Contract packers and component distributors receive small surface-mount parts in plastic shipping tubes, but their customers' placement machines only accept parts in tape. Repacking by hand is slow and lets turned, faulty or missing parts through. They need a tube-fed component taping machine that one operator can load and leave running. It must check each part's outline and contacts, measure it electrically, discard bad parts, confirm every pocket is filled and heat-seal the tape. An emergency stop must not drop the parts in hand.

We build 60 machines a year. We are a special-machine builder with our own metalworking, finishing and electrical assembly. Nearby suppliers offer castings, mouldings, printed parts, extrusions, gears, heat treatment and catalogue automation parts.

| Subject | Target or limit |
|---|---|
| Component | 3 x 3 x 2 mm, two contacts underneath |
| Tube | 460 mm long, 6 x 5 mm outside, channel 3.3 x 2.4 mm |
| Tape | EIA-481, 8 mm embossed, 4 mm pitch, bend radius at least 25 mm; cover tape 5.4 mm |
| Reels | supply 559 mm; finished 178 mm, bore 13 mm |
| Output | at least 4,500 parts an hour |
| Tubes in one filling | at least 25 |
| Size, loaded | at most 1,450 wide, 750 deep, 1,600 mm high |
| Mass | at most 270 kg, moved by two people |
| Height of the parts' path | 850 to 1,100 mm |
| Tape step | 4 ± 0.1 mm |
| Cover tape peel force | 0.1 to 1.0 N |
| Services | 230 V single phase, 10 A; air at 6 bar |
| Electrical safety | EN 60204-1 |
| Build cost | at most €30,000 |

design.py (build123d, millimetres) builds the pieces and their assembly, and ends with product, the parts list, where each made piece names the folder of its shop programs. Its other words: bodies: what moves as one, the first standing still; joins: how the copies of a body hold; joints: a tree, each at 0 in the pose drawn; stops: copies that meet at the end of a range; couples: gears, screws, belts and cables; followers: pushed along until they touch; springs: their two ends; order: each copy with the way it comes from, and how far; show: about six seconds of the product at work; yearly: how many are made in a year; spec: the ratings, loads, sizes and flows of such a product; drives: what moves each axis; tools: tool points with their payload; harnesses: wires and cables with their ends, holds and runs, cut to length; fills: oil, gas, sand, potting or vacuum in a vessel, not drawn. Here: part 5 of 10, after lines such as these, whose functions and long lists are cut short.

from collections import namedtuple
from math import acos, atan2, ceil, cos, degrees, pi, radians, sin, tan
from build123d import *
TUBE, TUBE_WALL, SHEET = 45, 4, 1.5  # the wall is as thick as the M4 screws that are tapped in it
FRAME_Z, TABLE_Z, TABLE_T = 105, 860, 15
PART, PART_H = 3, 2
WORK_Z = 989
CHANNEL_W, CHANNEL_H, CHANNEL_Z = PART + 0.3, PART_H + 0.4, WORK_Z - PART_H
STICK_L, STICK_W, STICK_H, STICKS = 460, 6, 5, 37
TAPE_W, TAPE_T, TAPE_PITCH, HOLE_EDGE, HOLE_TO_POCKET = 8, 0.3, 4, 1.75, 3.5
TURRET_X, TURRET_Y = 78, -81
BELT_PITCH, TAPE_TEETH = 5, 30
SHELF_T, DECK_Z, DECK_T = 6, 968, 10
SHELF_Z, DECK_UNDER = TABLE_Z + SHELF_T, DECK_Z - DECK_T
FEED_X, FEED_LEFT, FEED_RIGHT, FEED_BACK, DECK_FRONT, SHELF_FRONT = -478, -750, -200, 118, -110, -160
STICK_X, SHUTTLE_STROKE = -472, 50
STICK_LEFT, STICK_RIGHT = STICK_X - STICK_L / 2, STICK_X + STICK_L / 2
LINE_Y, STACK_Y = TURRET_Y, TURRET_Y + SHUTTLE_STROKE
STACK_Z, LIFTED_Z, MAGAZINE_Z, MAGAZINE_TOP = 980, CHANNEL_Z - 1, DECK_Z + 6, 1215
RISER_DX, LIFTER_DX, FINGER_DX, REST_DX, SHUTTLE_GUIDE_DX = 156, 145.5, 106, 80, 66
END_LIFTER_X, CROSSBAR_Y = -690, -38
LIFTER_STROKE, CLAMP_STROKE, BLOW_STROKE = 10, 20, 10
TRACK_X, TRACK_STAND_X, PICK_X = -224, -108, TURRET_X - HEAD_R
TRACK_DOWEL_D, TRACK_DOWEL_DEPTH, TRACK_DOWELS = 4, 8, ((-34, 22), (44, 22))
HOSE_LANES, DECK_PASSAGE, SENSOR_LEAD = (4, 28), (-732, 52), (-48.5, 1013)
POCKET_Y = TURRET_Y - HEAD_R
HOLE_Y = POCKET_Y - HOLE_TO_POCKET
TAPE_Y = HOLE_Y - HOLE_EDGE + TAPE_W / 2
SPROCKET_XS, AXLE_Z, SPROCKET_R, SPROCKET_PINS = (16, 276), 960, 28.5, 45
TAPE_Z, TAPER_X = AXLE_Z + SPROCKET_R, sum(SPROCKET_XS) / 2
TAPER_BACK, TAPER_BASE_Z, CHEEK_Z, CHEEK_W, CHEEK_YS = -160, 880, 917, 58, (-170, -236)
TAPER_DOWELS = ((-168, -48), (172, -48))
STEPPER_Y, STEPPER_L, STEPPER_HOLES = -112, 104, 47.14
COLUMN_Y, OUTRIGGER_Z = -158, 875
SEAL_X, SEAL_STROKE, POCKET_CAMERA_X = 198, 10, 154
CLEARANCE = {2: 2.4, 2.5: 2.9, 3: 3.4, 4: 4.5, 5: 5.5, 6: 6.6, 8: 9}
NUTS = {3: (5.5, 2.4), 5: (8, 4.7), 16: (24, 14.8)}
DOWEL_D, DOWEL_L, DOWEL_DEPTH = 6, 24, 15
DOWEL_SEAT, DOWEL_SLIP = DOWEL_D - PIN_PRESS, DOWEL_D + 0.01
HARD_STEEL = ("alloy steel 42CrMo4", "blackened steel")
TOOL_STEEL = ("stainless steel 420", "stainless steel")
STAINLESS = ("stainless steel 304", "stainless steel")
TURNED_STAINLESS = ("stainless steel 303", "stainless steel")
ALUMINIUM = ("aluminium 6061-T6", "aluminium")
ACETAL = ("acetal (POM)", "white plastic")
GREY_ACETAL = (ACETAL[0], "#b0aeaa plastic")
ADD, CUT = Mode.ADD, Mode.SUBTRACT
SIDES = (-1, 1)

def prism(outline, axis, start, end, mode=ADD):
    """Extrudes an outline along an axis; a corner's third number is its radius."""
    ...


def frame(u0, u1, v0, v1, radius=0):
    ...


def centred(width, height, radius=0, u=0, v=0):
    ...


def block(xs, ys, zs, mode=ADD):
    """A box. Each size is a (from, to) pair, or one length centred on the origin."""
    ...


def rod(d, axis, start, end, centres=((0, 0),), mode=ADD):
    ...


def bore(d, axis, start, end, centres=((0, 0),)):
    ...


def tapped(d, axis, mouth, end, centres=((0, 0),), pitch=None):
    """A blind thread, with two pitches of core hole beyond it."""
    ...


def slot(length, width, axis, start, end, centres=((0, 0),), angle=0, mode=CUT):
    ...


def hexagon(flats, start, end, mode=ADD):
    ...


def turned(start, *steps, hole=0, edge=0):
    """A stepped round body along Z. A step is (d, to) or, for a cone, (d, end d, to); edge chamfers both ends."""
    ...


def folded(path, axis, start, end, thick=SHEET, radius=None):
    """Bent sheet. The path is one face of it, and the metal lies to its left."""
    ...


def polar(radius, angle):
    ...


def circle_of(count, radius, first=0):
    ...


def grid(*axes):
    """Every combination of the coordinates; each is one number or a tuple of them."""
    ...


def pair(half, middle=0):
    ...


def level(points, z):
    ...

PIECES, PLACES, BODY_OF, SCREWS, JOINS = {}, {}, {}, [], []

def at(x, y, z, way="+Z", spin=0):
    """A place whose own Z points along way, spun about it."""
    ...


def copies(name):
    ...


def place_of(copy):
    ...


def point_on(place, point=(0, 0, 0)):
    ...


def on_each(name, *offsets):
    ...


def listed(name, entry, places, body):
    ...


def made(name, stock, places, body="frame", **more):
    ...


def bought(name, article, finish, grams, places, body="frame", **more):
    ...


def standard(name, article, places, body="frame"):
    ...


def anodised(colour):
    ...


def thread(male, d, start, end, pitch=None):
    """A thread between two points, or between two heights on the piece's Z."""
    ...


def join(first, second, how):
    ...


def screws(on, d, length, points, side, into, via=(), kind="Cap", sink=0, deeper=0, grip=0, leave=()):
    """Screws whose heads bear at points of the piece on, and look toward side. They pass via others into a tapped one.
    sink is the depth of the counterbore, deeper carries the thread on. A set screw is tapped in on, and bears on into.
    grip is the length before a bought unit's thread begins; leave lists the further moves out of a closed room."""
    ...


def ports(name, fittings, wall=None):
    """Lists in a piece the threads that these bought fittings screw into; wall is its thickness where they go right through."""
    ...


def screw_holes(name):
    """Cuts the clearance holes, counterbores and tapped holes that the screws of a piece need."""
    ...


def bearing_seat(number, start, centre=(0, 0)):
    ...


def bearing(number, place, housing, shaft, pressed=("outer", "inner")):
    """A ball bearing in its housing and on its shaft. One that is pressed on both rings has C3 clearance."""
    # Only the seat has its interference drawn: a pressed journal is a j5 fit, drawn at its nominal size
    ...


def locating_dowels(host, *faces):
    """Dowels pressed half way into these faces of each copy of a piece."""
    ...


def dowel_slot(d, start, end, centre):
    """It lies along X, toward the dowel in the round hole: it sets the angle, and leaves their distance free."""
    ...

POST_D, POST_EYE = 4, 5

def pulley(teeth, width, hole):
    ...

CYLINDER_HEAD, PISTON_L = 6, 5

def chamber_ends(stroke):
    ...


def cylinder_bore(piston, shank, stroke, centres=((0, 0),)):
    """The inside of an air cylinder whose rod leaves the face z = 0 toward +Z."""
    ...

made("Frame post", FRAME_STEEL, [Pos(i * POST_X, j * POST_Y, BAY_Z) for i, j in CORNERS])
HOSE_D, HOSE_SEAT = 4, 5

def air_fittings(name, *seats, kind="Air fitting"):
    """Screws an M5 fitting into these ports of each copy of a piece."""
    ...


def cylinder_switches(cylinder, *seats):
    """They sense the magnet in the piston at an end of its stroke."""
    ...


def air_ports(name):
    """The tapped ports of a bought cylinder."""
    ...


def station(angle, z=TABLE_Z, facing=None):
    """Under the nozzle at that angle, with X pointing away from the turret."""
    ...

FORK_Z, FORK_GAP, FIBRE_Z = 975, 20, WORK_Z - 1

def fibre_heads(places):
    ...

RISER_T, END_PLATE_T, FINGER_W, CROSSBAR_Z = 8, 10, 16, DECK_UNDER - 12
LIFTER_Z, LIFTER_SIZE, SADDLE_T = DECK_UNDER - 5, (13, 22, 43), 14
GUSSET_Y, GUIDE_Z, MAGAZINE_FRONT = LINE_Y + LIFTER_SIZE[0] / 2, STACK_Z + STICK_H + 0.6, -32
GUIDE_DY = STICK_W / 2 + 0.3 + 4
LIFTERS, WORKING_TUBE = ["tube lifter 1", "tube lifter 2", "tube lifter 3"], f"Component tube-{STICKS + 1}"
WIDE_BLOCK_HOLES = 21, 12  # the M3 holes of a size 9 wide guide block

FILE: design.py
made("Lifter saddle", ACETAL, [Pos(place.position.X, LINE_Y, LIFTED_Z) for place in PLACES["Lifter cylinder"]], LIFTERS, threads=[thread(False, 3, -SADDLE_T, 8 - SADDLE_T)])
standard("Lifter rod nut", "ISO4032 M3", on_each("Lifter saddle", Pos(0, 0, -SADDLE_T - NUTS[3][1])), LIFTERS)
air_fittings("Shuttle cylinder", *[at(0, -13, z, "-Y") for z in chamber_ends(SHUTTLE_STROKE)], kind="Exhaust throttle")
air_fittings("Lifter cylinder", at(0, 0, -LIFTER_SIZE[2], "-Z", 90), kind="Supply throttle")
cylinder_switches("Shuttle cylinder-1", *[at(16, 0, z, "+X", 90) for z in (-12 - SHUTTLE_STROKE, -12)])
cylinder_switches("Lifter cylinder-2", at(0, LIFTER_SIZE[1] / 2, -20, "+Y"))
screws("Shuttle rail", 3, 8, grid(0, (-45, 15, 45), 2.8), "+Z", "Feeder deck", sink=3.2)
for side, guide, finger in zip(SIDES, copies("Shuttle block"), copies("Shuttle finger")):
    screws("Shuttle crossbar", 3, 16, grid(pair(WIDE_BLOCK_HOLES[0] / 2, side * SHUTTLE_GUIDE_DX), pair(WIDE_BLOCK_HOLES[1] / 2), -13), "-Z", guide, sink=5, grip=13)
    screws("Shuttle crossbar", 3, 20, grid(pair(4, side * FINGER_DX), STACK_Y - CROSSBAR_Y - 15, -13), "-Z", finger, sink=5)
screws("Feeder deck", 3, 12, grid(pair(12), (-7, 49), -4), "+Z", "Shuttle cylinder", sink=4, grip=DECK_T - 4)
for cylinder, side, way, seat in zip(copies("Lifter cylinder"), (1, -1, -1), ("+X", "-X", "-X"), [*copies("Feeder riser"), "Deck gusset-1"]):
    screws(cylinder, 3, 20, grid(side * LIFTER_SIZE[0] / 2, -7, (-8, -35)), way, seat)

MAGAZINE_H, GUIDE_SCREW_ZS = MAGAZINE_TOP - MAGAZINE_Z, (36, 124, 212)
FRONT_PLATE_Z, BAR_Z = LIFTED_Z + STICK_H + 1, 999


def make_left_magazine_foot():
    with BuildPart() as p:
        prism([(-48, -77, 6), (-2, -77, 2), (-2, -38, 3), (14, -38, 2), (14, 66, 3), (-48, 66, 6)], "Z", -6, 0)
        screw_holes("Left magazine foot")
    return p.part


def make_right_magazine_foot():
    with BuildPart() as p:
        prism(frame(-14, 30, -34, 50, 3), "Z", -6, 0)
        screw_holes("Right magazine foot")
    return p.part


def make_magazine_end():
    with BuildPart() as p:
        block(END_PLATE_T, (MAGAZINE_FRONT, 38), (0, MAGAZINE_H))
        bore(5, "X", -END_PLATE_T / 2, END_PLATE_T / 2, [(SENSOR_LEAD[0] - STACK_Y, SENSOR_LEAD[1] - MAGAZINE_Z)])
        screw_holes("Magazine end")
    return p.part


def make_magazine_guide():
    height = MAGAZINE_TOP - GUIDE_Z
    with BuildPart() as p:
        prism([(-4, 0), (4, 0), (4, height - 6), (2, height), (-2, height), (-4, height - 6)], "X", 0, 32)
        screw_holes("Magazine guide")
    return p.part


def magazine_front(name, xs):
    with BuildPart() as p:
        block(xs, (-6, 0), (FRONT_PLATE_Z - MAGAZINE_Z, MAGAZINE_H))
        screw_holes(name)
    return p.part


def make_left_magazine_front():
    return magazine_front("Left magazine front", (-END_PLATE_T / 2, 47))


def make_right_magazine_front():
    return magazine_front("Right magazine front", (-34, END_PLATE_T / 2))


def make_stripper_bar():
    with BuildPart() as p:
        block((0, 160), 6, (0, 14))
        screw_holes("Stripper bar")
    return p.part


def make_sensor_bar():
    with BuildPart() as p:
        prism([(-10, 0), (-10, 16), (-150, 16), (-156, 22), (-176, 22), (-182, 16), (-220, 16), (-220, 0), (-180, 0), (-174, -7), (-158, -7), (-152, 0)], "Y", 0, 8)
        screw_holes("Sensor bar")
    return p.part


def make_tube_sensor():
    with BuildPart() as p:
        block(20, (-23, -12), (0, 40))
        block(20, (-12, 0), (0, 16))
        screw_holes("Tube sensor")
    return p.part


def make_component_tube():
    with BuildPart() as p:
        prism(frame(*pair(STICK_W / 2), 0, STICK_H, 0.8), "X", *pair(STICK_L / 2))
        block(STICK_L, CHANNEL_W, (1, 1 + CHANNEL_H), CUT)
    return p.part


END_XS = pair(STICK_L / 2 + 0.5 + END_PLATE_T / 2, STICK_X)
made("Left magazine foot", anodised("#8c2070"), Pos(STICK_LEFT, STACK_Y, MAGAZINE_Z))
made("Right magazine foot", ALUMINIUM, Pos(STICK_RIGHT, STACK_Y, MAGAZINE_Z))
made("Magazine end", ALUMINIUM, [Pos(x, STACK_Y, MAGAZINE_Z) for x in END_XS])
made("Magazine guide", anodised("#9094b4"), [at(x - side * END_PLATE_T / 2, y, GUIDE_Z, spin=90 + 90 * side) for side, x in zip(SIDES, END_XS) for y in pair(GUIDE_DY, STACK_Y)])
made("Left magazine front", ALUMINIUM, place_of("Magazine end-1") * Pos(0, MAGAZINE_FRONT, 0))
made("Right magazine front", ALUMINIUM, place_of("Magazine end-2") * Pos(0, MAGAZINE_FRONT, 0))
made("Stripper bar", ALUMINIUM, Pos(END_XS[0] + END_PLATE_T / 2, STACK_Y - GUIDE_DY - 7.5, MAGAZINE_Z + 16))
made("Sensor bar", anodised("#c030a0"), Pos(END_XS[1], STACK_Y + MAGAZINE_FRONT, BAR_Z))
bought("Tube sensor", "reflective photoelectric sensor 24 V", "#7078a8 plastic", 20, on_each("Sensor bar", Pos(-209, 0, 0)))
# The tubes lie loose: the lowest in the shuttle's notches, the others on it between the guides
bought("Component tube", "antistatic PVC shipping tube 460 long", "#b4d0dc clear plastic", 14, [*(Pos(STICK_X, STACK_Y, STACK_Z + k * STICK_H) for k in range(STICKS)), Pos(STICK_X, LINE_Y, LIFTED_Z)],
       ["shuttle", *(STICKS - 1) * ["frame"], "working tube"], material="PVC", prop=True)
screws("Left magazine foot", 4, 12, grid(-28, (-15, 50), 0), "+Z", "Feeder deck", kind="Countersunk", deeper=3)
screws("Right magazine foot", 4, 12, grid(21, (-15, 38), 0), "+Z", "Feeder deck", kind="Countersunk", deeper=3)
for k, (side, way, hand) in enumerate(zip(SIDES, ("-X", "+X"), ("Left", "Right"))):
    end = copies("Magazine end")[k]
    screws(f"{hand} magazine foot", 4, 16, grid(side * (0.5 + END_PLATE_T / 2), (-24, 28), -6), "-Z", end, kind="Countersunk")
    screws(f"{hand} magazine front", 3, 12, grid(0, -6, (112, 225)), "-Y", end, kind="Countersunk")
    for y, guide in zip(pair(GUIDE_DY), copies("Magazine guide")[2 * k:]):
        screws(end, 3, 16, grid(side * END_PLATE_T / 2, y, GUIDE_SCREW_ZS), way, guide, kind="Button")
screws("Magazine end-1", 3, 16, grid(-END_PLATE_T / 2, -GUIDE_DY - 7.5, pair(3.5, 23)), "-X", "Stripper bar", kind="Button")
screws("Right magazine front", 3, 12, grid((-16, -28), -6, BAR_Z - MAGAZINE_Z + 8), "-Y", "Sensor bar", kind="Countersunk", deeper=2)
screws("Tube sensor", 3, 30, grid(pair(5), -23, 8), "-Y", "Sensor bar", deeper=1)

STICK_TOP, CHANNEL_AXIS = LIFTED_Z + STICK_H, CHANNEL_Z + CHANNEL_H / 2
CLAMP_PAD_T, CLAMP_SQUEEZE, CLAMP_PLATE_T, BLOW_NOZZLE_L, BLOW_PORT_AT, BLOW_BODY = 6, 2, 6, 12, 8, (20, 25)


def make_clamp_cylinder():
    with BuildPart() as p:
        block(37, 16, (-48, 0))
        for x in pair(13):
            block(pair(1.5, x), (5.5, 8), (-48, 0), CUT)
        cylinder_bore(6, 4, CLAMP_STROKE, grid(pair(8), 0))
        air_ports("Clamp cylinder")
        screw_holes("Clamp cylinder")
    return p.part


def make_clamp_rods():
    with BuildPart() as p:
        rod(5.94, "Z", -CYLINDER_HEAD - PISTON_L, -CYLINDER_HEAD, grid(pair(8), 0))
        rod(3.94, "Z", -CYLINDER_HEAD, CLAMP_STROKE + 1, grid(pair(8), 0))
        block(35, 14, (CLAMP_STROKE + 1, CLAMP_STROKE + 1 + CLAMP_PLATE_T))
    return p.part


def make_clamp_pad():
    """Squeezed by a third at the end of the stroke, it presses with 9 N, less than the lifter under it bears."""
    with BuildPart() as p:
        prism(centred(30, 14, 1), "Z", 0, CLAMP_PAD_T)
    return p.part


def make_blow_spacer():
    side, length = BLOW_BODY
    with BuildPart() as p:
        block((-length, 0), side + 4, (0, CHANNEL_AXIS - side / 2 - MAGAZINE_Z))
        screw_holes("Blow spacer")
    return p.part


def make_blow_cylinder():
    side, length = BLOW_BODY
    with BuildPart() as p:
        prism(centred(side, side + 2, 2), "Z", -length, 0)
        cylinder_bore(12, 6, BLOW_STROKE)
        air_ports("Blow cylinder")
        screw_holes("Blow cylinder")
    return p.part


def make_blow_nozzle():
    with BuildPart() as p:
        turned(0, (12, BLOW_NOZZLE_L - 1), (12, 6, BLOW_NOZZLE_L))
        tapped(3, "Z", 0, 3.5)
        bore(1.5, "Z", BLOW_PORT_AT, BLOW_NOZZLE_L)
        bore(3, "X", -6, -2, [(0, BLOW_PORT_AT)])
        bore(2.5, "X", -2, 1, [(0, BLOW_PORT_AT)])
    return p.part


def make_hose_bracket():
    height = 34
    with BuildPart() as p:
        folded([(-14, 0), (0, 0), (0, 13.5)], "Z", -height / 2, height / 2)
        bore(HOSE_D + 1.5, "Y", 0, SHEET, grid(-9, (-10, 0, 10)))
        screw_holes("Hose bracket")
    return p.part


CLAMP_CYLINDER, BLOW_CYLINDER = "twin-rod air cylinder 6 x 20", "air cylinder 12 x 10, adjustable stroke"
CLAMP_AT, BLOW_X = (END_LIFTER_X + 7, STACK_Y + MAGAZINE_FRONT - 14), STICK_LEFT - BLOW_NOZZLE_L - BLOW_STROKE - 1
bought("Clamp cylinder", CLAMP_CYLINDER, "#dcc890 paint", 70, at(*CLAMP_AT, STICK_TOP - CLAMP_SQUEEZE + CLAMP_PAD_T + CLAMP_PLATE_T + CLAMP_STROKE + 1, "-Z"))
bought("Clamp rods", CLAMP_CYLINDER, "steel", 16, on_each("Clamp cylinder"), "tube clamp")
made("Clamp pad", ("foam", "grey rubber"), Pos(*CLAMP_AT, STICK_TOP - CLAMP_SQUEEZE), "tube clamp")
made("Blow spacer", ALUMINIUM, Pos(BLOW_X, LINE_Y, MAGAZINE_Z))
bought("Blow cylinder", BLOW_CYLINDER, "#6878a8 paint", 30, at(BLOW_X, LINE_Y, CHANNEL_AXIS, "+X"))
bought("Blow rod", BLOW_CYLINDER, "steel", 8, on_each("Blow cylinder"), "blow nozzle", threads=[thread(True, 3, BLOW_STROKE + 1, BLOW_STROKE + 4)])
made("Blow nozzle", TURNED_STAINLESS, on_each("Blow cylinder", at(0, 0, BLOW_STROKE + 1, spin=60)), "blow nozzle", threads=[thread(False, 3, 0, 3.5)])
made("Hose bracket", STAINLESS, place_of("Magazine end-1") * Pos(-END_PLATE_T / 2, MAGAZINE_FRONT, 39))
ports("Blow nozzle", listed("Hose fitting", PIECES["Hose fitting"], on_each("Blow nozzle", at(-6, 0, BLOW_PORT_AT, "-X", 30)), "blow nozzle"))
air_fittings("Clamp cylinder", *[at(-18.5, 0, z, "-X", 90) for z in chamber_ends(CLAMP_STROKE)], kind="Exhaust throttle")
air_fittings("Blow cylinder", *[at(0, BLOW_BODY[0] / 2 + 1, z, "+Y", 180) for z in chamber_ends(BLOW_STROKE)], kind="Exhaust throttle")
join("Clamp pad", "Clamp rods", "glue")
screws("Hose bracket", 3, 8, grid(-SHEET, 9, pair(9)), "-X", "Magazine end-1", kind="Button", deeper=3)
screws("Clamp cylinder", 3, 16, grid(0, 2, (-10, -38)), "+Y", "Left magazine front", sink=6)
screws("Left magazine foot", 3, 14, [(BLOW_X - STICK_LEFT + x, LINE_Y - STACK_Y + y, -6) for x, y in ((-5, 7.5), (-18, -7.5))], "-Z", "Blow cylinder", ["Blow spacer"], "Countersunk", grip=CHANNEL_AXIS - BLOW_BODY[0] / 2 - DECK_Z)

TRACK_BED_Z, TRACK_STRIP_Z, TRACK_TOP = 974, 982, STICK_TOP
TRACK_STRIP_T = TRACK_TOP - TRACK_STRIP_Z
TRACK_L, NEST_L, MOUTH_L = PICK_X - PART / 2 - 1 - TRACK_X, 25, TRACK_X - STICK_RIGHT - 0.3
TRACK_PITCH, TRACK_BED_YS, TRACK_FOOT_T = 41, (-17, 20), 12
TRACK_SCREW_XS = tuple(20 + TRACK_PITCH * k for k in range(5))
NEST_STOP_XS, NEST_STOP_W, NEST_STOP_H, NEST_FIBRE = (9, 23), 12, 7, (3, 15, FIBRE_Z - TRACK_STRIP_Z)
MOUTH_RAMP_L, FLOOR_RAMP, ROOF_RAMP, TRACK_LEAD_IN = 8, 0.4, 0.6, (4, 0.3)
QUEUE_HOLD_X, JET_XS, JET_ANGLE, JET_GALLERY_Y, JET_FEED_X = TRACK_L - 1.3, range(15, 184, 24), 30, 6, 175


def make_track_mouth():
    """Its rear corner is bevelled to push a tube that lies too far right into line. The channel's sides and floor flare toward the tube."""
    top, floor = STICK_TOP - DECK_Z, CHANNEL_Z - DECK_Z
    with BuildPart() as p:
        block((-36, 0), (-16, 11), (0, 8))
        prism([(0, -16), (0, 11), (1.5 - MOUTH_L, 11), (-MOUTH_L, 5), (-MOUTH_L, -16)], "Z", 8, top)
        prism([(0, -CHANNEL_W / 2), (0, CHANNEL_W / 2), (-MOUTH_L, CHANNEL_W / 2 + 0.3), (-MOUTH_L, -CHANNEL_W / 2 - 0.3)], "Z", floor - FLOOR_RAMP, top, CUT)
        prism([(0, 8), (0, floor), (MOUTH_RAMP_L - MOUTH_L, floor), (-MOUTH_L, floor - FLOOR_RAMP), (-MOUTH_L, 8)], "Y", -3, 3)
        screw_holes("Track mouth")
    return p.part


def make_mouth_roof():
    roof = CHANNEL_Z + CHANNEL_H - STICK_TOP
    with BuildPart() as p:
        block((-36, 0), (-16, 11), (0, 8))
        prism([(0, 0), (0, roof), (MOUTH_RAMP_L - MOUTH_L, roof), (-MOUTH_L, roof + ROOF_RAMP), (-MOUTH_L, 0)], "Y", *pair(PART / 2))
        bore(3.2, "Z", 0, 8, [(-25, 0)])
        screw_holes("Mouth roof")
    return p.part


def make_mouth_bracket():
    with BuildPart() as p:
        prism([(-16, 0), (11, 0), (11, 38), (7, 38), (7, 5), (-16, 5)], "X", -36, 0)
        bore(3, "Z", 0, 5, [(-25, 0)])
        bore(3.4, "Y", 7, 11, grid(-18, (18, 31)))
        screw_holes("Mouth bracket")
    return p.part


def make_track_bed():
    """Vacuum holds the second component while the first is picked, with the blow air off."""
    thick, floor, (lead, drop) = TRACK_STRIP_Z - TRACK_BED_Z, CHANNEL_Z - TRACK_BED_Z, TRACK_LEAD_IN
    with BuildPart() as p:
        block((0, TRACK_L + NEST_L), TRACK_BED_YS, (0, thick))
        prism([(0, thick), (TRACK_L, thick), (TRACK_L, floor), (lead, floor), (0, floor - drop)], "Y", *pair(CHANNEL_W / 2))
        bore(1.2, "Z", 0, floor, [(QUEUE_HOLD_X, 0)])
        tapped(5, "Z", 0, 4.5, [(QUEUE_HOLD_X, 0)])
        bore(5, "Z", 0, thick, [(JET_FEED_X, JET_GALLERY_Y)])
        screw_holes("Track bed")
    return p.part


def track_strip(edge):
    """One side of the channel, with a lip over the components."""
    side, roof = edge / abs(edge), CHANNEL_Z + CHANNEL_H - TRACK_STRIP_Z
    prism([(side * CHANNEL_W / 2, 0), (edge, 0), (edge, TRACK_STRIP_T), (side * 0.6, TRACK_STRIP_T), (side * 0.6, roof), (side * CHANNEL_W / 2, roof)], "X", 0, TRACK_L)
    prism([(0, 0), (TRACK_LEAD_IN[0], side * CHANNEL_W / 2), (0, side * (CHANNEL_W / 2 + TRACK_LEAD_IN[1]))], "Z", 0, roof, CUT)


def make_track_cover():
    """Cross holes let the blow air out of the channel."""
    with BuildPart() as p:
        track_strip(TRACK_BED_YS[0])
        bore(2, "Y", TRACK_BED_YS[0], 0, [(x + TRACK_PITCH / 2, CHANNEL_AXIS - TRACK_STRIP_Z) for x in TRACK_SCREW_XS[:-1]])
        screw_holes("Track cover")
    return p.part


def make_track_guide():
    """From a gallery in its underside, slanting jets open just above the channel's floor and drive the components on to the nest."""
    edge, depth = 24, CHANNEL_Z - TRACK_STRIP_Z + 0.5
    reach = JET_GALLERY_Y / sin(radians(JET_ANGLE))
    with BuildPart() as p:
        track_strip(edge)
        block((0, TRACK_L), (0, 4.5), (TRACK_STRIP_T - 0.8, TRACK_STRIP_T), CUT)
        slot(14, 6, "Z", TRACK_STRIP_T - 3, TRACK_STRIP_T, grid((65, 122), edge), 90)
        slot(JET_FEED_X, 3, "Z", 0, depth, [(JET_FEED_X / 2 + 2, JET_GALLERY_Y)])
        slot(reach + 1.6, 1.6, "Z", 0, depth, [(x - polar(reach / 2, JET_ANGLE)[0], JET_GALLERY_Y / 2) for x in JET_XS], -JET_ANGLE)
        screw_holes("Track guide")
    return p.part


def make_pick_nest():
    """A fibre head looks across the pocket."""
    floor, (x, seat, z) = CHANNEL_Z - TRACK_STRIP_Z, NEST_FIBRE
    with BuildPart() as p:
        block((0, NEST_L), TRACK_BED_YS, (0, TRACK_STRIP_T))
        block((0, NEST_L), CHANNEL_W, (floor, TRACK_STRIP_T), CUT)
        prism(frame(NEST_STOP_XS[0] - 2, 2 * NEST_L, *pair(NEST_STOP_W / 2 + 0.05), 1.7), "Z", floor, TRACK_STRIP_T, CUT)
        prism(frame(-NEST_L, 8, seat, 2 * seat, 1.7), "Z", 0, TRACK_STRIP_T, CUT)
        tapped(3, "Y", seat, seat - 7, [(x, z)])
        bore(1.6, "Y", TRACK_BED_YS[0], seat, [(x, z)])
        screw_holes("Pick nest")
    return p.part


def make_nest_stop():
    """Its nose ends the channel, so that the first component lies under the nozzle."""
    nose, half, (front, back), side = PART + 1, PART / 2, NEST_STOP_XS, NEST_STOP_W / 2
    with BuildPart() as p:
        prism([(nose, -half), (front, -half, 1.7), (front, -side), (back, -side), (back, side), (front, side), (front, half, 1.7), (nose, half)], "Z", 0, TRACK_TOP - CHANNEL_Z)
        block(NEST_STOP_XS, NEST_STOP_W, (0, NEST_STOP_H))
        screw_holes("Nest stop")
    return p.part


def make_track_stand():
    height = TRACK_BED_Z - SHELF_Z - TRACK_FOOT_T
    with BuildPart() as p:
        block(100, 16, (0, height))
        prism(frame(18, 34, 8, 66, 4), "Y", -8, 8, CUT)
        slot(20, 6, "Y", -8, 8, [(-28, 66)], 90)
        screw_holes("Track stand")
    return p.part


def make_track_foot():
    """The dowel nearer the pick nest stands in the round hole."""
    far, near = TRACK_DOWELS
    with BuildPart() as p:
        block((-58, 52), (-9, 34), (0, TRACK_FOOT_T))
        bore(TRACK_DOWEL_D + 0.02, "Z", 0, TRACK_DOWEL_DEPTH, [near])
        dowel_slot(TRACK_DOWEL_D, 0, TRACK_DOWEL_DEPTH, far)
        screw_holes("Track foot")
    return p.part


DISTRIBUTOR, DISTRIBUTOR_PORTS = (37, 36, 60), (18, 28, 38, 48)


def make_air_distributor():
    """Shares one valve among the three lifters; the ports look to the rear."""
    width, depth, height = DISTRIBUTOR
    with BuildPart() as p:
        block(width, depth, (0, height))
        tapped(5, "Y", depth / 2, depth / 2 - 6, grid(-10, DISTRIBUTOR_PORTS))
        bore(3, "Y", 0, depth / 2, grid(-10, DISTRIBUTOR_PORTS))
        bore(4.2, "Z", 0, height - 10, [(-10, 0)])
        screw_holes("Air distributor")
    return p.part


made("Air distributor", ALUMINIUM, Pos(-66, -140, SHELF_Z))
made("Track mouth", ("brass C360", "brass"), Pos(TRACK_X, LINE_Y, DECK_Z))
made("Mouth roof", ALUMINIUM, Pos(TRACK_X, LINE_Y, STICK_TOP))
made("Mouth bracket", anodised("#d01010"), Pos(TRACK_X, LINE_Y, STICK_TOP + 8))
made("Track bed", TOOL_STEEL, Pos(TRACK_X, LINE_Y, TRACK_BED_Z))
made("Track cover", anodised("#10a818"), Pos(TRACK_X, LINE_Y, TRACK_STRIP_Z))
made("Track guide", ALUMINIUM, on_each("Track cover"))
made("Pick nest", TOOL_STEEL, on_each("Track cover", Pos(TRACK_L, 0, 0)))
made("Nest stop", HARD_STEEL, on_each("Pick nest", Pos(0, 0, CHANNEL_Z - TRACK_STRIP_Z)))
made("Track foot", ALUMINIUM, Pos(TRACK_STAND_X, LINE_Y, SHELF_Z))
made("Track stand", ALUMINIUM, on_each("Track foot", Pos(0, 0, TRACK_FOOT_T)))
standard("Track dowel", f"ISO2338 {TRACK_DOWEL_D}x12", on_each("Track foot", *[Pos(x, y, -SHELF_T) for x, y in TRACK_DOWELS]))
join("Track dowel", "Feeder shelf", "press")
ports("Mouth bracket", fibre_heads(on_each("Mouth bracket", Pos(-25, 0, 5))), 5)
ports("Pick nest", fibre_heads(on_each("Pick nest", at(*NEST_FIBRE, "+Y", 30))))
air_fittings("Air distributor", *[at(-10, DISTRIBUTOR[1] / 2, z, "+Y") for z in DISTRIBUTOR_PORTS])
air_fittings("Track bed", at(QUEUE_HOLD_X, 0, 0, "-Z"), at(JET_FEED_X, JET_GALLERY_Y, 0, "-Z"))
screws("Air distributor", 5, 6, [(-10, 0, 0.5)], "-Z", "Air distributor", kind="Set")
screws("Feeder shelf", 4, 16, grid(-58, pair(10, -140), 0), "-Z", "Air distributor", kind="Countersunk")
screws("Feeder deck", 4, 16, grid(TRACK_X - FEED_X - 10, (LINE_Y - 11, LINE_Y), -DECK_T), "-Z", "Track mouth")
screws("Mouth bracket", 3, 16, grid((-13, -5), -9, 2), "+Z", "Track mouth", ["Mouth roof"], sink=3)
screws("Track foot", 4, 16, grid(pair(40), 0, 4.5), "-Z", "Track stand", sink=4.5)
screws("Track foot", 4, 12, grid((-48, 30), 22, 6.5), "+Z", "Feeder shelf", sink=5.5)
screws("Track bed", 3, 12, grid(pair(42, TRACK_STAND_X - TRACK_X), -5, 4.5), "+Z", "Track stand", sink=3.5)
screws("Track cover", 3, 10, grid(TRACK_SCREW_XS, -9, 5), "+Z", "Track bed", sink=4, deeper=3)
screws("Track guide", 3, 10, grid(TRACK_SCREW_XS, 12, 5), "+Z", "Track bed", sink=4, deeper=3)
screws("Pick nest", 2, 16, grid((11, 22), pair(13.5), TRACK_STRIP_T), "+Z", "Track bed", deeper=1)
screws("Nest stop", 3, 8, [(17, 0, NEST_STOP_H - 3.5)], "+Z", "Pick nest", sink=3.5)


# ---------------------------------------------------------------- Tape transport
# The stepper turns the outfeed sprocket; a timing belt turns the infeed sprocket with it.
# The tape wraps 69 degrees of the infeed sprocket and 62 of the outfeed one; on each a guide roller holds it down on the pins.

CHEEK_T, CHEEK_GAP, CRADLE_T = 10, CHEEK_YS[0] - CHEEK_YS[1], 8
SPROCKET_BORE, SPROCKET_SPIGOT, PIN_DISC_T, ROLLER_BORE = 10, 20, 0.5, 5
SPROCKET_PIN = [(SPROCKET_R + rise, side * half) for side in SIDES for rise, half in ((1.1, 0.25), (0.35, 0.7), (0, 0.7))[::side]]
SPROCKETS, GUIDE_ROLLERS = ["infeed sprocket", "outfeed sprocket"], ["infeed roller", "outfeed roller"]
AXLES = [at(x, CHEEK_YS[0], AXLE_Z, "-Y") for x in SPROCKET_XS]
PIN_AT, POCKET_AT, TAPE_PULLEY_AT = CHEEK_YS[0] - HOLE_Y, CHEEK_YS[0] - POCKET_Y, 51
CHEEK_FOOT, CHEEK_TOP, GUIDE_ROLLER_D, GUIDE_REACH = CHEEK_Z - AXLE_Z, 28, 13, 27.7
TAPE_TRACK_L, TAPE_TRACK_YS, TAPE_TRACK_H = SPROCKET_XS[1] - SPROCKET_XS[0] - 62, (-21, 21), 22
TRACK_POST_XS, COVER_SCREW_YS, LOADING_SCREW_X = pair(64), pair(16), -6
IDLE_NOZZLE = point_on(station(300))
STEPPER_SQUARE = grid(pair(STEPPER_HOLES / 2), pair(STEPPER_HOLES / 2))


def make_taper_base():
    with BuildPart() as p:
        prism(frame(-185, 192, -58, 0, 2), "Z", 0, TAPER_BASE_Z - TABLE_Z)
        bore(DOWEL_SEAT, "Z", 0, DOWEL_DEPTH, TAPER_DOWELS)
        screw_holes("Taper base")
    return p.part


def make_sprocket_leg():
    with BuildPart() as p:
        block(10, 44, (0, CHEEK_Z - TAPER_BASE_Z))
        screw_holes("Sprocket leg")
    return p.part


def make_sprocket_cradle():
    with BuildPart() as p:
        block(CHEEK_W, (-CHEEK_GAP, 0), (0, CRADLE_T))
        screw_holes("Sprocket cradle")
    return p.part


def cheek(name, corner, relief=CHEEK_T):
    """A bearing plate about its axle; the seat opens on z = 0."""
    half = CHEEK_W / 2
    with BuildPart() as p:
        prism([(-half, CHEEK_FOOT), (half, CHEEK_FOOT), (half, CHEEK_TOP - corner), (half - corner, CHEEK_TOP), (corner - half, CHEEK_TOP), (-half, CHEEK_TOP - corner)], "Z", -CHEEK_T, 0)
        bearing_seat("698", -6)
        bore(15, "Z", -relief, 0)
        screw_holes(name)
    return p.part


def make_infeed_cheek():
    return cheek("Infeed cheek", 12)


def make_motor_cheek():
    return cheek("Motor cheek", 0.5)


def make_front_cheek():
    return cheek("Front cheek", 15, 7)


def sprocket_shaft(tail):
    with BuildPart() as p:
        turned(-tail, (8, 0), (SPROCKET_BORE - 0.02, CHEEK_GAP), (8, CHEEK_GAP + 6), edge=0.4)
        block(10, (4.5, 6), (2, 50), CUT)
    return p.part


def make_infeed_shaft():
    return sprocket_shaft(6)


def make_outfeed_shaft():
    return sprocket_shaft(33)


def make_sprocket_hub():
    d, relief = 2 * SPROCKET_R, PART / 2 + 0.65
    with BuildPart() as p:
        turned(2, (20, 14), (d, POCKET_AT - relief), (d - 6, POCKET_AT + relief), (d, PIN_AT - PIN_DISC_T / 2), (SPROCKET_SPIGOT - 0.02, PIN_AT + 16), hole=SPROCKET_BORE, edge=0.4)
        with BuildSketch(Plane.XY.offset(14)):
            for angle in range(30, 360, 120):
                SlotArc(Edge.make_circle(20, start_angle=angle, end_angle=angle + 60), 6)
        extrude(amount=PIN_AT - 14, mode=CUT)
        screw_holes("Sprocket hub")
    return p.part


def make_pin_disc():
    """Pins at 4 mm. They are 1.49 across their corners as high as the tape is thick, and fill the 1.5 mm holes of EIA-481."""
    with BuildPart() as p:
        with BuildSketch():
            Circle(SPROCKET_R)
            with PolarLocations(0, SPROCKET_PINS, 90):
                Polygon(*SPROCKET_PIN, (SPROCKET_R - 1, 0), align=None)
            Circle(SPROCKET_SPIGOT / 2, mode=CUT)
        extrude(amount=PIN_DISC_T / 2, both=True)
        screw_holes("Pin disc")
    return p.part


def make_sprocket_cheek():
    with BuildPart() as p:
        turned(0, (2 * SPROCKET_R, 6), hole=SPROCKET_SPIGOT, edge=0.3)
        bore(CLEARANCE[3], "Z", 0, 6, circle_of(18, 15))
    return p.part


def make_tape_pulley():
    with BuildPart() as p:
        pulley(TAPE_TEETH, 11, 10)
        turned(-9, (25, 0), hole=10)
        screw_holes("Tape pulley")
    return p.part


def make_belt_guard():
    half, height, depth = (SPROCKET_XS[1] - SPROCKET_XS[0] + CHEEK_W) / 2 + SHEET, CHEEK_W / 2 + SHEET - CHEEK_FOOT, 16
    with BuildPart() as p:
        folded([(half, 0), (half, height), (-half, height), (-half, 0)], "Y", 0.5, depth, radius=CHEEK_W / 2)
        folded([(depth, height), (-5, height), (-5, 12)], "X", CHEEK_W + 2 - half, half - CHEEK_W - 2)
        screw_holes("Belt guard")
    return p.part


def make_guide_arm():
    with BuildPart() as p:
        slot(36, 10, "Z", 0, 3, [(13, 0)], mode=ADD)
        screw_holes("Guide arm")
    return p.part


def roller_pin(name, length, journal):
    with BuildPart() as p:
        turned(0, (8, length), (ROLLER_BORE - 0.04, length + journal + 0.2), edge=0.3)
        screw_holes(name)
    return p.part


GUIDE_PIN_L, COVER_PIN_L, IDLER_PIN_L = TAPE_Y - 7.1 - CHEEK_YS[1] + CHEEK_T, COLUMN_Y - POCKET_Y - 7.1, TAPER_BACK - TAPE_Y - 10.1


def make_guide_pin():
    with BuildPart() as p:
        turned(0, (9, 27), (7, 31), (8, GUIDE_PIN_L), (ROLLER_BORE - 0.04, GUIDE_PIN_L + 14.2), edge=0.3)
        for side in SIDES:
            block((side * 4, side * 6), 10, (12, 20), CUT)
        screw_holes("Guide pin")
    return p.part


def make_guide_roller():
    """It bears on the tape's two edges; its groove clears the pins and the pockets."""
    pocket = POCKET_Y - TAPE_Y
    with BuildPart() as p:
        turned(-7, (GUIDE_ROLLER_D, pocket - HOLE_TO_POCKET - 0.7), (GUIDE_ROLLER_D - 5, pocket + 2), (GUIDE_ROLLER_D, 7), hole=ROLLER_BORE, edge=0.3)
    return p.part


def make_tape_track():
    """The groove is 0.4 wider than 8 mm tape."""
    with BuildPart() as p:
        block(TAPE_TRACK_L, TAPE_TRACK_YS, (-TAPE_TRACK_H, 0))
        block(TAPE_TRACK_L, pair(TAPE_W / 2 + 0.2, TAPE_Y - POCKET_Y), (TAPE_Z - WORK_Z, 0), CUT)
        block(TAPE_TRACK_L, PART + 1, (-3.2, 0), CUT)
        bore(8, "Z", -2.5, 0, [(IDLE_NOZZLE[0] - TAPER_X, IDLE_NOZZLE[1] - POCKET_Y)])
        screw_holes("Tape track")
    return p.part


def make_track_post():
    with BuildPart() as p:
        block(16, 38, (0, WORK_Z - TAPE_TRACK_H - TAPER_BASE_Z))
        screw_holes("Track post")
    return p.part


def tape_cover(xs, window):
    prism(frame(*xs, *TAPE_TRACK_YS, 1), "Z", 0, 1)
    prism(centred(*window, 0.5), "Z", 0, 1, CUT)


def make_loading_cover():
    with BuildPart() as p:
        tape_cover((-14, 12), (4.5, 4.5))
        slot(16, CLEARANCE[3], "Z", 0, 1, grid(LOADING_SCREW_X, TAPE_TRACK_YS), 90)
    return p.part


def make_inspection_cover():
    with BuildPart() as p:
        tape_cover((-62, 14), (12, 2))
        bore(8, "Z", 0, 1, [(IDLE_NOZZLE[0] - POCKET_CAMERA_X, IDLE_NOZZLE[1] - POCKET_Y)])
        screw_holes("Inspection cover")
    return p.part


def make_exit_cover():
    with BuildPart() as p:
        tape_cover((-10, 10), (9, 6))
        screw_holes("Exit cover")
    return p.part


def make_exit_strip():
    """It keeps the sealed tape down, ahead of the outfeed sprocket."""
    with BuildPart() as p:
        prism(frame(-3, 3, *TAPE_TRACK_YS, 1), "Z", 0, 2)
        screw_holes("Exit strip")
    return p.part


def make_tape_finger():
    """It leads the tape's edge from the infeed sprocket into the groove."""
    with BuildPart() as p:
        folded([(-22, -2.5), (-11, 0), (5, 0)], "Y", -2.75, 2.75, 1)
        screw_holes("Tape finger")
    return p.part


TAPE_POCKETS = range(-38, 60)


def make_carrier_tape():
    """Its origin is the pocket under the placing nozzle. Embossing thins the pockets' walls to half, so that they stay apart on R25."""
    pockets, cavity, depth = grid(tuple(TAPE_PITCH * k for k in TAPE_POCKETS), 0), PART + 0.3, PART_H + 0.2
    with BuildPart() as p:
        block((pockets[0][0] - 3, pockets[-1][0] + 3), pair(TAPE_W / 2, TAPE_Y - POCKET_Y), (0, TAPE_T))
        with Locations(*level(pockets, -depth / 2)):
            Box(cavity + TAPE_T, cavity + TAPE_T, depth)
        with Locations(*level(pockets, TAPE_T - depth / 2)):
            Box(cavity, cavity, depth, mode=CUT)
        bore(1.55, "Z", 0, TAPE_T, [(x - TAPE_PITCH / 2, -HOLE_TO_POCKET) for x, _ in pockets])
    return p.part


def make_stepper_standoff():
    with BuildPart() as p:
        turned(0, (8, STEPPER_Y - TAPER_BACK), edge=0.3)
        screw_holes("Stepper standoff")
    return p.part


def stepper_section(start, end):
    with BuildSketch(Plane.XY.offset(start)) as section:
        Rectangle(56.4, 56.4)
        with Locations(*grid(pair(28.2), pair(28.2))):
            RectangleRounded(18, 18, 4, mode=CUT)
        fillet([v for v in section.vertices() if max(abs(v.X), abs(v.Y)) > 28], 2.5)
    extrude(section.sketch, end - start)


def make_stepper_flange():
    """NEMA 23."""
    with BuildPart() as p:
        prism(centred(56.4, 56.4, 4), "Z", -5, 0)
        stepper_section(-9, -5)
        rod(38.1, "Z", 0, 1.6)
        bore(8.06, "Z", -9, 1.6)
        screw_holes("Stepper flange")
    return p.part


def make_stepper_case():
    with BuildPart() as p:
        stepper_section(10 - STEPPER_L, -9)
        bore(8.06, "Z", -STEPPER_L, 0)
    return p.part


def make_stepper_end():
    with BuildPart() as p:
        stepper_section(-STEPPER_L, 10 - STEPPER_L)
        block((28, 34), (-16, 12), (-STEPPER_L, 10 - STEPPER_L))
        rod(1, "Z", 10 - STEPPER_L, 19 - STEPPER_L, grid(31.5, (-12, -8, -4, 0, 4, 8)))
        bore(8.06, "Z", -STEPPER_L, 0)
    return p.part


def make_stepper_shaft():
    with BuildPart() as p:
        turned(-STEPPER_L - 7, (8, 21), edge=0.4)
        screw_holes("Stepper shaft")
    return p.part


def make_index_disc():
    """One slot for each sprocket pin."""
    with BuildPart() as p:
        rod(52, "Z", 0, 1)
        with PolarLocations(24, SPROCKET_PINS):
            Box(6, 1.2, 4, mode=CUT)
        screw_holes("Index disc")
    return p.part


def make_slot_sensor():
    with BuildPart() as p:
        block(25, (-3, 0), (-16, -4))
        block(12, (-13, 0), (-16, 4))
        block(12, (-9, -4), (-4, 4), CUT)
        screw_holes("Slot sensor")
    return p.part


def make_slot_sensor_bracket():
    with BuildPart() as p:
        folded([(0, 54), (0, 0), (15, 0)], "X", -14, 14, 2)
        slot(7, CLEARANCE[3], "Z", 0, 2, grid(pair(7), 10))
        screw_holes("Slot sensor bracket")
    return p.part


def make_slot_sensor_foot():
    with BuildPart() as p:
        block(28, (0, 15), (0, 20))
        screw_holes("Slot sensor foot")
    return p.part


STEPPER, STEPPER_AT = "stepper motor NEMA 23, 4.2 A, 2.8 N m, two shaft ends", at(SPROCKET_XS[1], STEPPER_Y, AXLE_Z, "-Y")
INDEX_DISC_Y, LEG_Y, GUIDE_ROLLER_Z = STEPPER_Y + STEPPER_L + 7, POCKET_Y - 3, TAPE_Z - GUIDE_ROLLER_D / 2
GUIDE_XS, FRONT_Y = pair(TAPER_X - SPROCKET_XS[0] + GUIDE_REACH, TAPER_X), CHEEK_YS[1] - CHEEK_T
made("Taper base", ALUMINIUM, Pos(TAPER_X, TAPER_BACK, TABLE_Z))
locating_dowels("Taper base", *[at(x, y, 0, "-Z") for x, y in TAPER_DOWELS])
made("Sprocket leg", ALUMINIUM, [Pos(x, LEG_Y, TAPER_BASE_Z) for axle in SPROCKET_XS for x in pair(19, axle)])
made("Sprocket cradle", ALUMINIUM, [Pos(x, CHEEK_YS[0], CHEEK_Z) for x in SPROCKET_XS])
made("Infeed cheek", ALUMINIUM, AXLES[0])
made("Motor cheek", ALUMINIUM, AXLES[1])
made("Front cheek", ALUMINIUM, [axle * Pos(0, 0, CHEEK_GAP) * Rot(0, 180, 0) for axle in AXLES])
made("Infeed shaft", TURNED_STAINLESS, AXLES[0], SPROCKETS[0])
made("Outfeed shaft", TURNED_STAINLESS, AXLES[1], SPROCKETS[1])
made("Sprocket hub", ALUMINIUM, AXLES, SPROCKETS)
made("Pin disc", TOOL_STEEL, on_each("Sprocket hub", Pos(0, 0, PIN_AT)), SPROCKETS)
made("Sprocket cheek", ALUMINIUM, on_each("Pin disc", Pos(0, 0, PIN_DISC_T / 2)), SPROCKETS)
bought("Tape pulley", "timing pulley HTD 5M, 30 teeth, bore 10", "aluminium", 65, on_each("Sprocket hub", Pos(0, 0, TAPE_PULLEY_AT)), SPROCKETS)
bought("Tape belt", "timing belt HTD 670-5M-10", "light grey rubber", 26, AXLES[0] * Pos(0, 0, TAPE_PULLEY_AT + 1.5), material="rubber")

made("Belt guard", STAINLESS, Pos(TAPER_X, CHEEK_YS[1], CHEEK_Z))
made("Guide arm", TOOL_STEEL, [at(x, FRONT_Y, GUIDE_ROLLER_Z, "-Y", 270 - 50 * side) for side, x in zip(SIDES, GUIDE_XS)])
made("Guide pin", TURNED_STAINLESS, [at(x, FRONT_Y, GUIDE_ROLLER_Z, "+Y") for x in GUIDE_XS])
made("Guide roller", GREY_ACETAL, [at(x, TAPE_Y, GUIDE_ROLLER_Z, "+Y") for x in GUIDE_XS], GUIDE_ROLLERS)
made("Track post", ALUMINIUM, [Pos(TAPER_X + x, POCKET_Y, TAPER_BASE_Z) for x in TRACK_POST_XS])
made("Tape track", TOOL_STEEL, Pos(TAPER_X, POCKET_Y, WORK_Z))
made("Loading cover", STAINLESS, Pos(TURRET_X, POCKET_Y, WORK_Z))
made("Inspection cover", STAINLESS, Pos(POCKET_CAMERA_X, POCKET_Y, WORK_Z))
made("Exit cover", STAINLESS, Pos(SEAL_X + 30, POCKET_Y, WORK_Z))
made("Exit strip", (ACETAL[0], "#d0cabe plastic"), Pos(TAPER_X + TAPE_TRACK_L / 2 - 3.5, POCKET_Y, WORK_Z))
made("Tape finger", STAINLESS, Pos(TAPER_X - TAPE_TRACK_L / 2 + 4, TAPE_Y - TAPE_W / 2 - 3, WORK_Z))
# The tape comes up through the table, passes between each sprocket and its guide roller, and goes under the idler to the take-up reel.
bought("Carrier tape", "embossed carrier tape 8 mm, 4 mm pitch", "black plastic", 1, Pos(TURRET_X, POCKET_Y, TAPE_Z), "tape", material="PS", flexible=True)
made("Stepper standoff", TURNED_STAINLESS, [STEPPER_AT * Pos(x, y, 0) for x, y in STEPPER_SQUARE])
bought("Stepper flange", STEPPER, "aluminium", 70, STEPPER_AT)
bought("Stepper case", STEPPER, "black paint", 1300, STEPPER_AT)
bought("Stepper end", STEPPER, "aluminium", 70, STEPPER_AT)
bought("Stepper shaft", STEPPER, "steel", 52, STEPPER_AT, SPROCKETS[1])
bought("Stepper coupling", "beam coupling 20 x 28, bores 8", "aluminium", 17, STEPPER_AT * Pos(0, 0, 9), SPROCKETS[1])
made("Index disc", STAINLESS, at(SPROCKET_XS[1], INDEX_DISC_Y, AXLE_Z, "+Y"), SPROCKETS[1])
made("Slot sensor foot", ("acetal (POM)", "black plastic"), Pos(SPROCKET_XS[1] - 3, INDEX_DISC_Y + 7, TABLE_Z))
made("Slot sensor bracket", STAINLESS, on_each("Slot sensor foot", Pos(0, 0, 20)))
bought("Slot sensor", "slot photosensor 24 V", "black plastic", 3, on_each("Slot sensor bracket", Pos(0, 0, 56)))
for axle, back, front, shaft in zip(AXLES, ("Infeed cheek-1", "Motor cheek-1"), copies("Front cheek"), ("Infeed shaft-1", "Outfeed shaft-1")):
    bearing("698", axle * Pos(0, 0, -6), back, shaft)
    bearing("698", axle * Pos(0, 0, CHEEK_GAP), front, shaft)
screws("Taper base", 6, 20, grid((-175, 0, 182), -29, 13), "+Z", "Table", sink=7, deeper=6)
for post in copies("Sprocket leg") + copies("Track post"):
    x, y, _ = place_of(post).position
    screws("Taper base", 4, 20, grid(x - TAPER_X, pair(13, y - TAPER_BACK), 8), "-Z", post, sink=8)
for k, x in enumerate(pair(19)):
    screws("Sprocket cradle", 4, 12, grid(x, pair(8, LEG_Y - CHEEK_YS[0]), 4), "+Z", copies("Sprocket leg")[k::2], sink=4)
for plate, cradle in (("Infeed cheek", "Sprocket cradle-1"), ("Motor cheek", "Sprocket cradle-2"), ("Front cheek", "Sprocket cradle")):
    screws(plate, 4, 14, grid(pair(10), CHEEK_FOOT + CRADLE_T / 2 + 0.5, 4.5 - CHEEK_T), "-Z", cradle, sink=4.5)
screws("Sprocket hub", 4, 5, [(0, 9.5, 8)], "+Y", ["Infeed shaft-1", "Outfeed shaft-1"], kind="Set", sink=1)
screws("Tape pulley", 4, 8, [(0, 12.5, -4.5)], "+Y", ["Infeed shaft-1", "Outfeed shaft-1"], kind="Set")
screws("Sprocket cheek", 3, 12, level(circle_of(3, 15), 6), "+Z", "Sprocket hub", ["Pin disc"], "Button", deeper=3)
for cradle, x, side, way in zip(copies("Sprocket cradle"), SPROCKET_XS, SIDES, ("-X", "+X")):
    screws("Belt guard", 3, 8, [(x - TAPER_X + side * (CHEEK_W / 2 + SHEET), 8, CRADLE_T / 2)], way, cradle, kind="Button")
screws("Guide arm", 3, 8, grid((12, 21), 0, 3), "+Z", "Front cheek", kind="Button")
screws("Guide arm", 4, 12, [(0, 0, 3)], "+Z", "Guide pin", kind="Button")
screws("Guide pin", 3, 6, [(0, 0, GUIDE_PIN_L + 14.2)], "+Z", "Guide pin", ["Guide roller"], "Button")
for x, post in zip(TRACK_POST_XS, copies("Track post")):
    screws("Tape track", 4, 20, grid(x, pair(12), -10), "+Z", post, sink=10)
for cover, xs in (("Loading cover", LOADING_SCREW_X), ("Inspection cover", (-52, 8)), ("Exit cover", pair(5))):
    screws(cover, 3, 6, grid(xs, COVER_SCREW_YS, 1), "+Z", "Tape track", kind="Button")
screws("Exit strip", 2, 6, grid(0, COVER_SCREW_YS, 2), "+Z", "Tape track")
screws("Tape finger", 2, 6, [(0, 0, 1)], "+Z", "Tape track")
for (x, y), standoff in zip(STEPPER_SQUARE, copies("Stepper standoff")):
    screws("Motor cheek", 4, 20, [(x, y, 0)], "+Z", standoff, kind="Button")
    screws("Stepper flange", 4, 12, [(x, y, -5)], "-Z", standoff)
screws("Stepper coupling", 4, 5, [(0, 9, 4.5)], "+Y", "Stepper shaft", kind="Set", sink=1)
screws("Stepper coupling", 4, 5, [(0, 9, 23.5)], "+Y", "Outfeed shaft", kind="Set", sink=1)
screws("Index disc", 3, 8, [(0, 0, 1)], "+Z", "Stepper shaft", grip=1)
screws("Slot sensor bracket", 3, 30, grid(pair(7), 10, 2), "+Z", "Table", ["Slot sensor foot"])
screws("Slot sensor bracket", 3, 6, grid(pair(9.5), 2, 48), "+Y", "Slot sensor", kind="Button", grip=2)


# ---------------------------------------------------------------- Sealing column

COLUMN_T, COLUMN_FOOT_T, COLUMN_EDGES, RIB_T = 10, 15, (183, 243), 8
COLUMN_BACK, OUTRIGGER_BACK = COLUMN_Y + COLUMN_T, -87
SHOE_Z, SHOE_H, HEATER_H, INSULATOR_H, INSULATOR_W, SEAL_SIDE, HEATER_D = TAPE_Z + TAPE_T, 10.2, 21, 8, 35, 30, 6
HEATER_Z, CARRIAGE_Z, SEAL_CYLINDER_Z, SEAL_CYLINDER_L, SEAL_BLOCK_Z = SHOE_Z + SHOE_H, 1075, 1108, 32, 1056
SEAL_ROD_THREAD, SEAL_RESERVE = 12.5, 5  # the shoe lands with this much stroke in hand, so the whole thrust bears on the tape
SEAL_ROD_L = SEAL_CYLINDER_Z + SEAL_RESERVE - CARRIAGE_Z - SEAL_ROD_THREAD - 0.5
HEAT_SENSORS = grid(pair(4.5), 15)
LEAD_ARM_X, LEAD_FOOT_Z, LEAD_TIE, SEAL_LEAD_Z = 11, INSULATOR_H + 5, (59.5, -10.5), SEAL_CYLINDER_Z + 25
SEAL_FRONT, SEAL_POSTS = -22, ((-18, 3), (-18, 3.5))  # on the carriage and on the bracket
SEAL_SPRING_L = SEAL_CYLINDER_Z + SEAL_CYLINDER_L + SEAL_POSTS[1][1] - CARRIAGE_Z - SEAL_POSTS[0][1] - POST_D
RAM_Z, POCKET_LIGHT_Z, POCKET_CAMERA_Z = HEATER_Z + HEATER_H + INSULATOR_H, 1001, 1112


def on_column(x, z):
    return at(x, COLUMN_Y, z, "-Y")


def make_outrigger():
    with BuildPart() as p:
        prism([(0, 0), (247, 0), (247, OUTRIGGER_BACK - TAPER_BACK, 10), (0, OUTRIGGER_BACK - TAPER_BACK, 8)], "Z", TABLE_Z - OUTRIGGER_Z, 0)
        screw_holes("Outrigger")
    return p.part


def make_column_foot():
    with BuildPart() as p:
        prism([(0, 0), (53, 0), (53, OUTRIGGER_BACK - COLUMN_BACK, 8), (0, OUTRIGGER_BACK - COLUMN_BACK, 8)], "Z", 0, COLUMN_FOOT_T)
        screw_holes("Column foot")
    return p.part


def make_column_plate():
    """Its origin is under the right edge of the upright; the arm carries the cover tape."""
    left = COLUMN_EDGES[0] - COLUMN_EDGES[1]
    with BuildPart() as p:
        prism([(left, 0), (45, 0), (45, 16), (0, 66, 10), (0, 203, 4), (131, 278), (131, 306), (123, 315), (0, 315, 4), (0, 333), (-106, 333), (-106, 254), (left, 254, 4)], "Y", 0, COLUMN_T)
        prism([(0, 224, 7), (121, 294, 7), (0, 294, 4)], "Y", 0, COLUMN_T, CUT)
        prism(centred(24, 30, 4, SEAL_X + 3 - COLUMN_EDGES[1], HEATER_Z + 15 - OUTRIGGER_Z), "Y", 0, COLUMN_T, CUT)  # for the sealing iron's leads
        bore(9, "Y", 0, COLUMN_T, [(SEAL_X - COLUMN_EDGES[1], SEAL_LEAD_Z - OUTRIGGER_Z)])  # for the cylinder switch's lead
        bore(2.5, "Y", 0, COLUMN_T, [*grid(-24, (274, 284)), (-37, 257), (-31, 241), *grid(-56, (179, 208))])
        screw_holes("Column plate")
    return p.part


def make_column_rib():
    with BuildPart() as p:
        prism([(0, 0), (38, 0), (23, 239, 8), (0, 239)], "X", 0, RIB_T)
        bore(10, "X", 0, RIB_T, [(11, 143)])
        screw_holes("Column rib")
    return p.part


def make_seal_carriage():
    back = COLUMN_Y - 10 - POCKET_Y
    with BuildPart() as p:
        prism([(back, 6), (SEAL_FRONT, 6), (SEAL_FRONT, 0), (back - 6, 0), (back - 6, -34), (back, -34)], "X", -SEAL_SIDE / 2, SEAL_SIDE / 2)
        bore(5, "Z", 0, 6)
        tapped(3, "X", SEAL_SIDE / 2, SEAL_SIDE / 2 - 6, SEAL_POSTS[:1])
        screw_holes("Seal carriage")
    return p.part


def make_seal_ram():
    height, half = CARRIAGE_Z - RAM_Z, SEAL_SIDE / 2
    with BuildPart() as p:
        block(SEAL_SIDE, SEAL_SIDE, (0, height))
        for side in SIDES:
            prism(frame(*pair(10, side * (half + 1)), 12, 29), "X", -half, half, CUT)
        bore(8, "Y", -half, half, [(0, 20.5)])
        bore(3, "X", -half, half, grid(0, (34, 42)))
        screw_holes("Seal ram")
    return p.part


def make_seal_insulator():
    with BuildPart() as p:
        block(INSULATOR_W, INSULATOR_W, (0, INSULATOR_H))
        screw_holes("Seal insulator")
    return p.part


def make_heater_block():
    with BuildPart() as p:
        block(SEAL_SIDE, SEAL_SIDE, (0, HEATER_H))
        bore(HEATER_D, "Y", -SEAL_SIDE / 2, SEAL_SIDE / 2, [(0, 6)])
        tapped(4, "Y", SEAL_SIDE / 2, SEAL_SIDE / 2 - 8, HEAT_SENSORS)
        screw_holes("Heater block")
    return p.part


def make_seal_shoe():
    """Two blades, 0.5 wide, for the edges of 5.4 mm cover tape."""
    with BuildPart() as p:
        prism([(2, 0), (2.5, 0), (2.5, 2), (6, 2), (6, SHOE_H), (-6, SHOE_H), (-6, 2), (-2.5, 2), (-2.5, 0), (-2, 0), (-2, 1.5), (2, 1.5)], "X", -14, 14)
        screw_holes("Seal shoe")
    return p.part


def make_heat_sensor(flats):
    with BuildPart() as p:
        turned(-6, (4, 0), (3, 5))
        hexagon(flats, 0, 4)
    return p.part


def make_heat_shield():
    half, top = INSULATOR_W / 2 + 1, HEATER_H + INSULATOR_H
    with BuildPart() as p:
        folded([(-half, half - 2), (-half, -half - 0.5), (half, -half - 0.5), (half, half - 2)], "Z", -7, top, 1)
        block(2 * half, 12, (-7, 5), CUT)
        block(20, (-half - 1, 0), (-7, 3), CUT)
        block(9, (-half - 1, 0), (0, 20), CUT)
        screw_holes("Heat shield")
    return p.part


def make_seal_cylinder():
    with BuildPart() as p:
        prism(centred(25, 25, 3), "Z", -SEAL_CYLINDER_L, 0)
        cylinder_bore(12, 6, SEAL_STROKE + SEAL_RESERVE)
        air_ports("Seal cylinder")
        screw_holes("Seal cylinder")
    return p.part


def make_seal_bracket():
    back = COLUMN_Y - POCKET_Y
    with BuildPart() as p:
        prism([(SEAL_FRONT, 0), (back, 0), (back, 24), (back - 6, 24), (back - 6, 7), (SEAL_FRONT, 7)], "X", -SEAL_SIDE / 2, SEAL_SIDE / 2)
        tapped(3, "X", SEAL_SIDE / 2, SEAL_SIDE / 2 - 6, SEAL_POSTS[1:])
        screw_holes("Seal bracket")
    return p.part
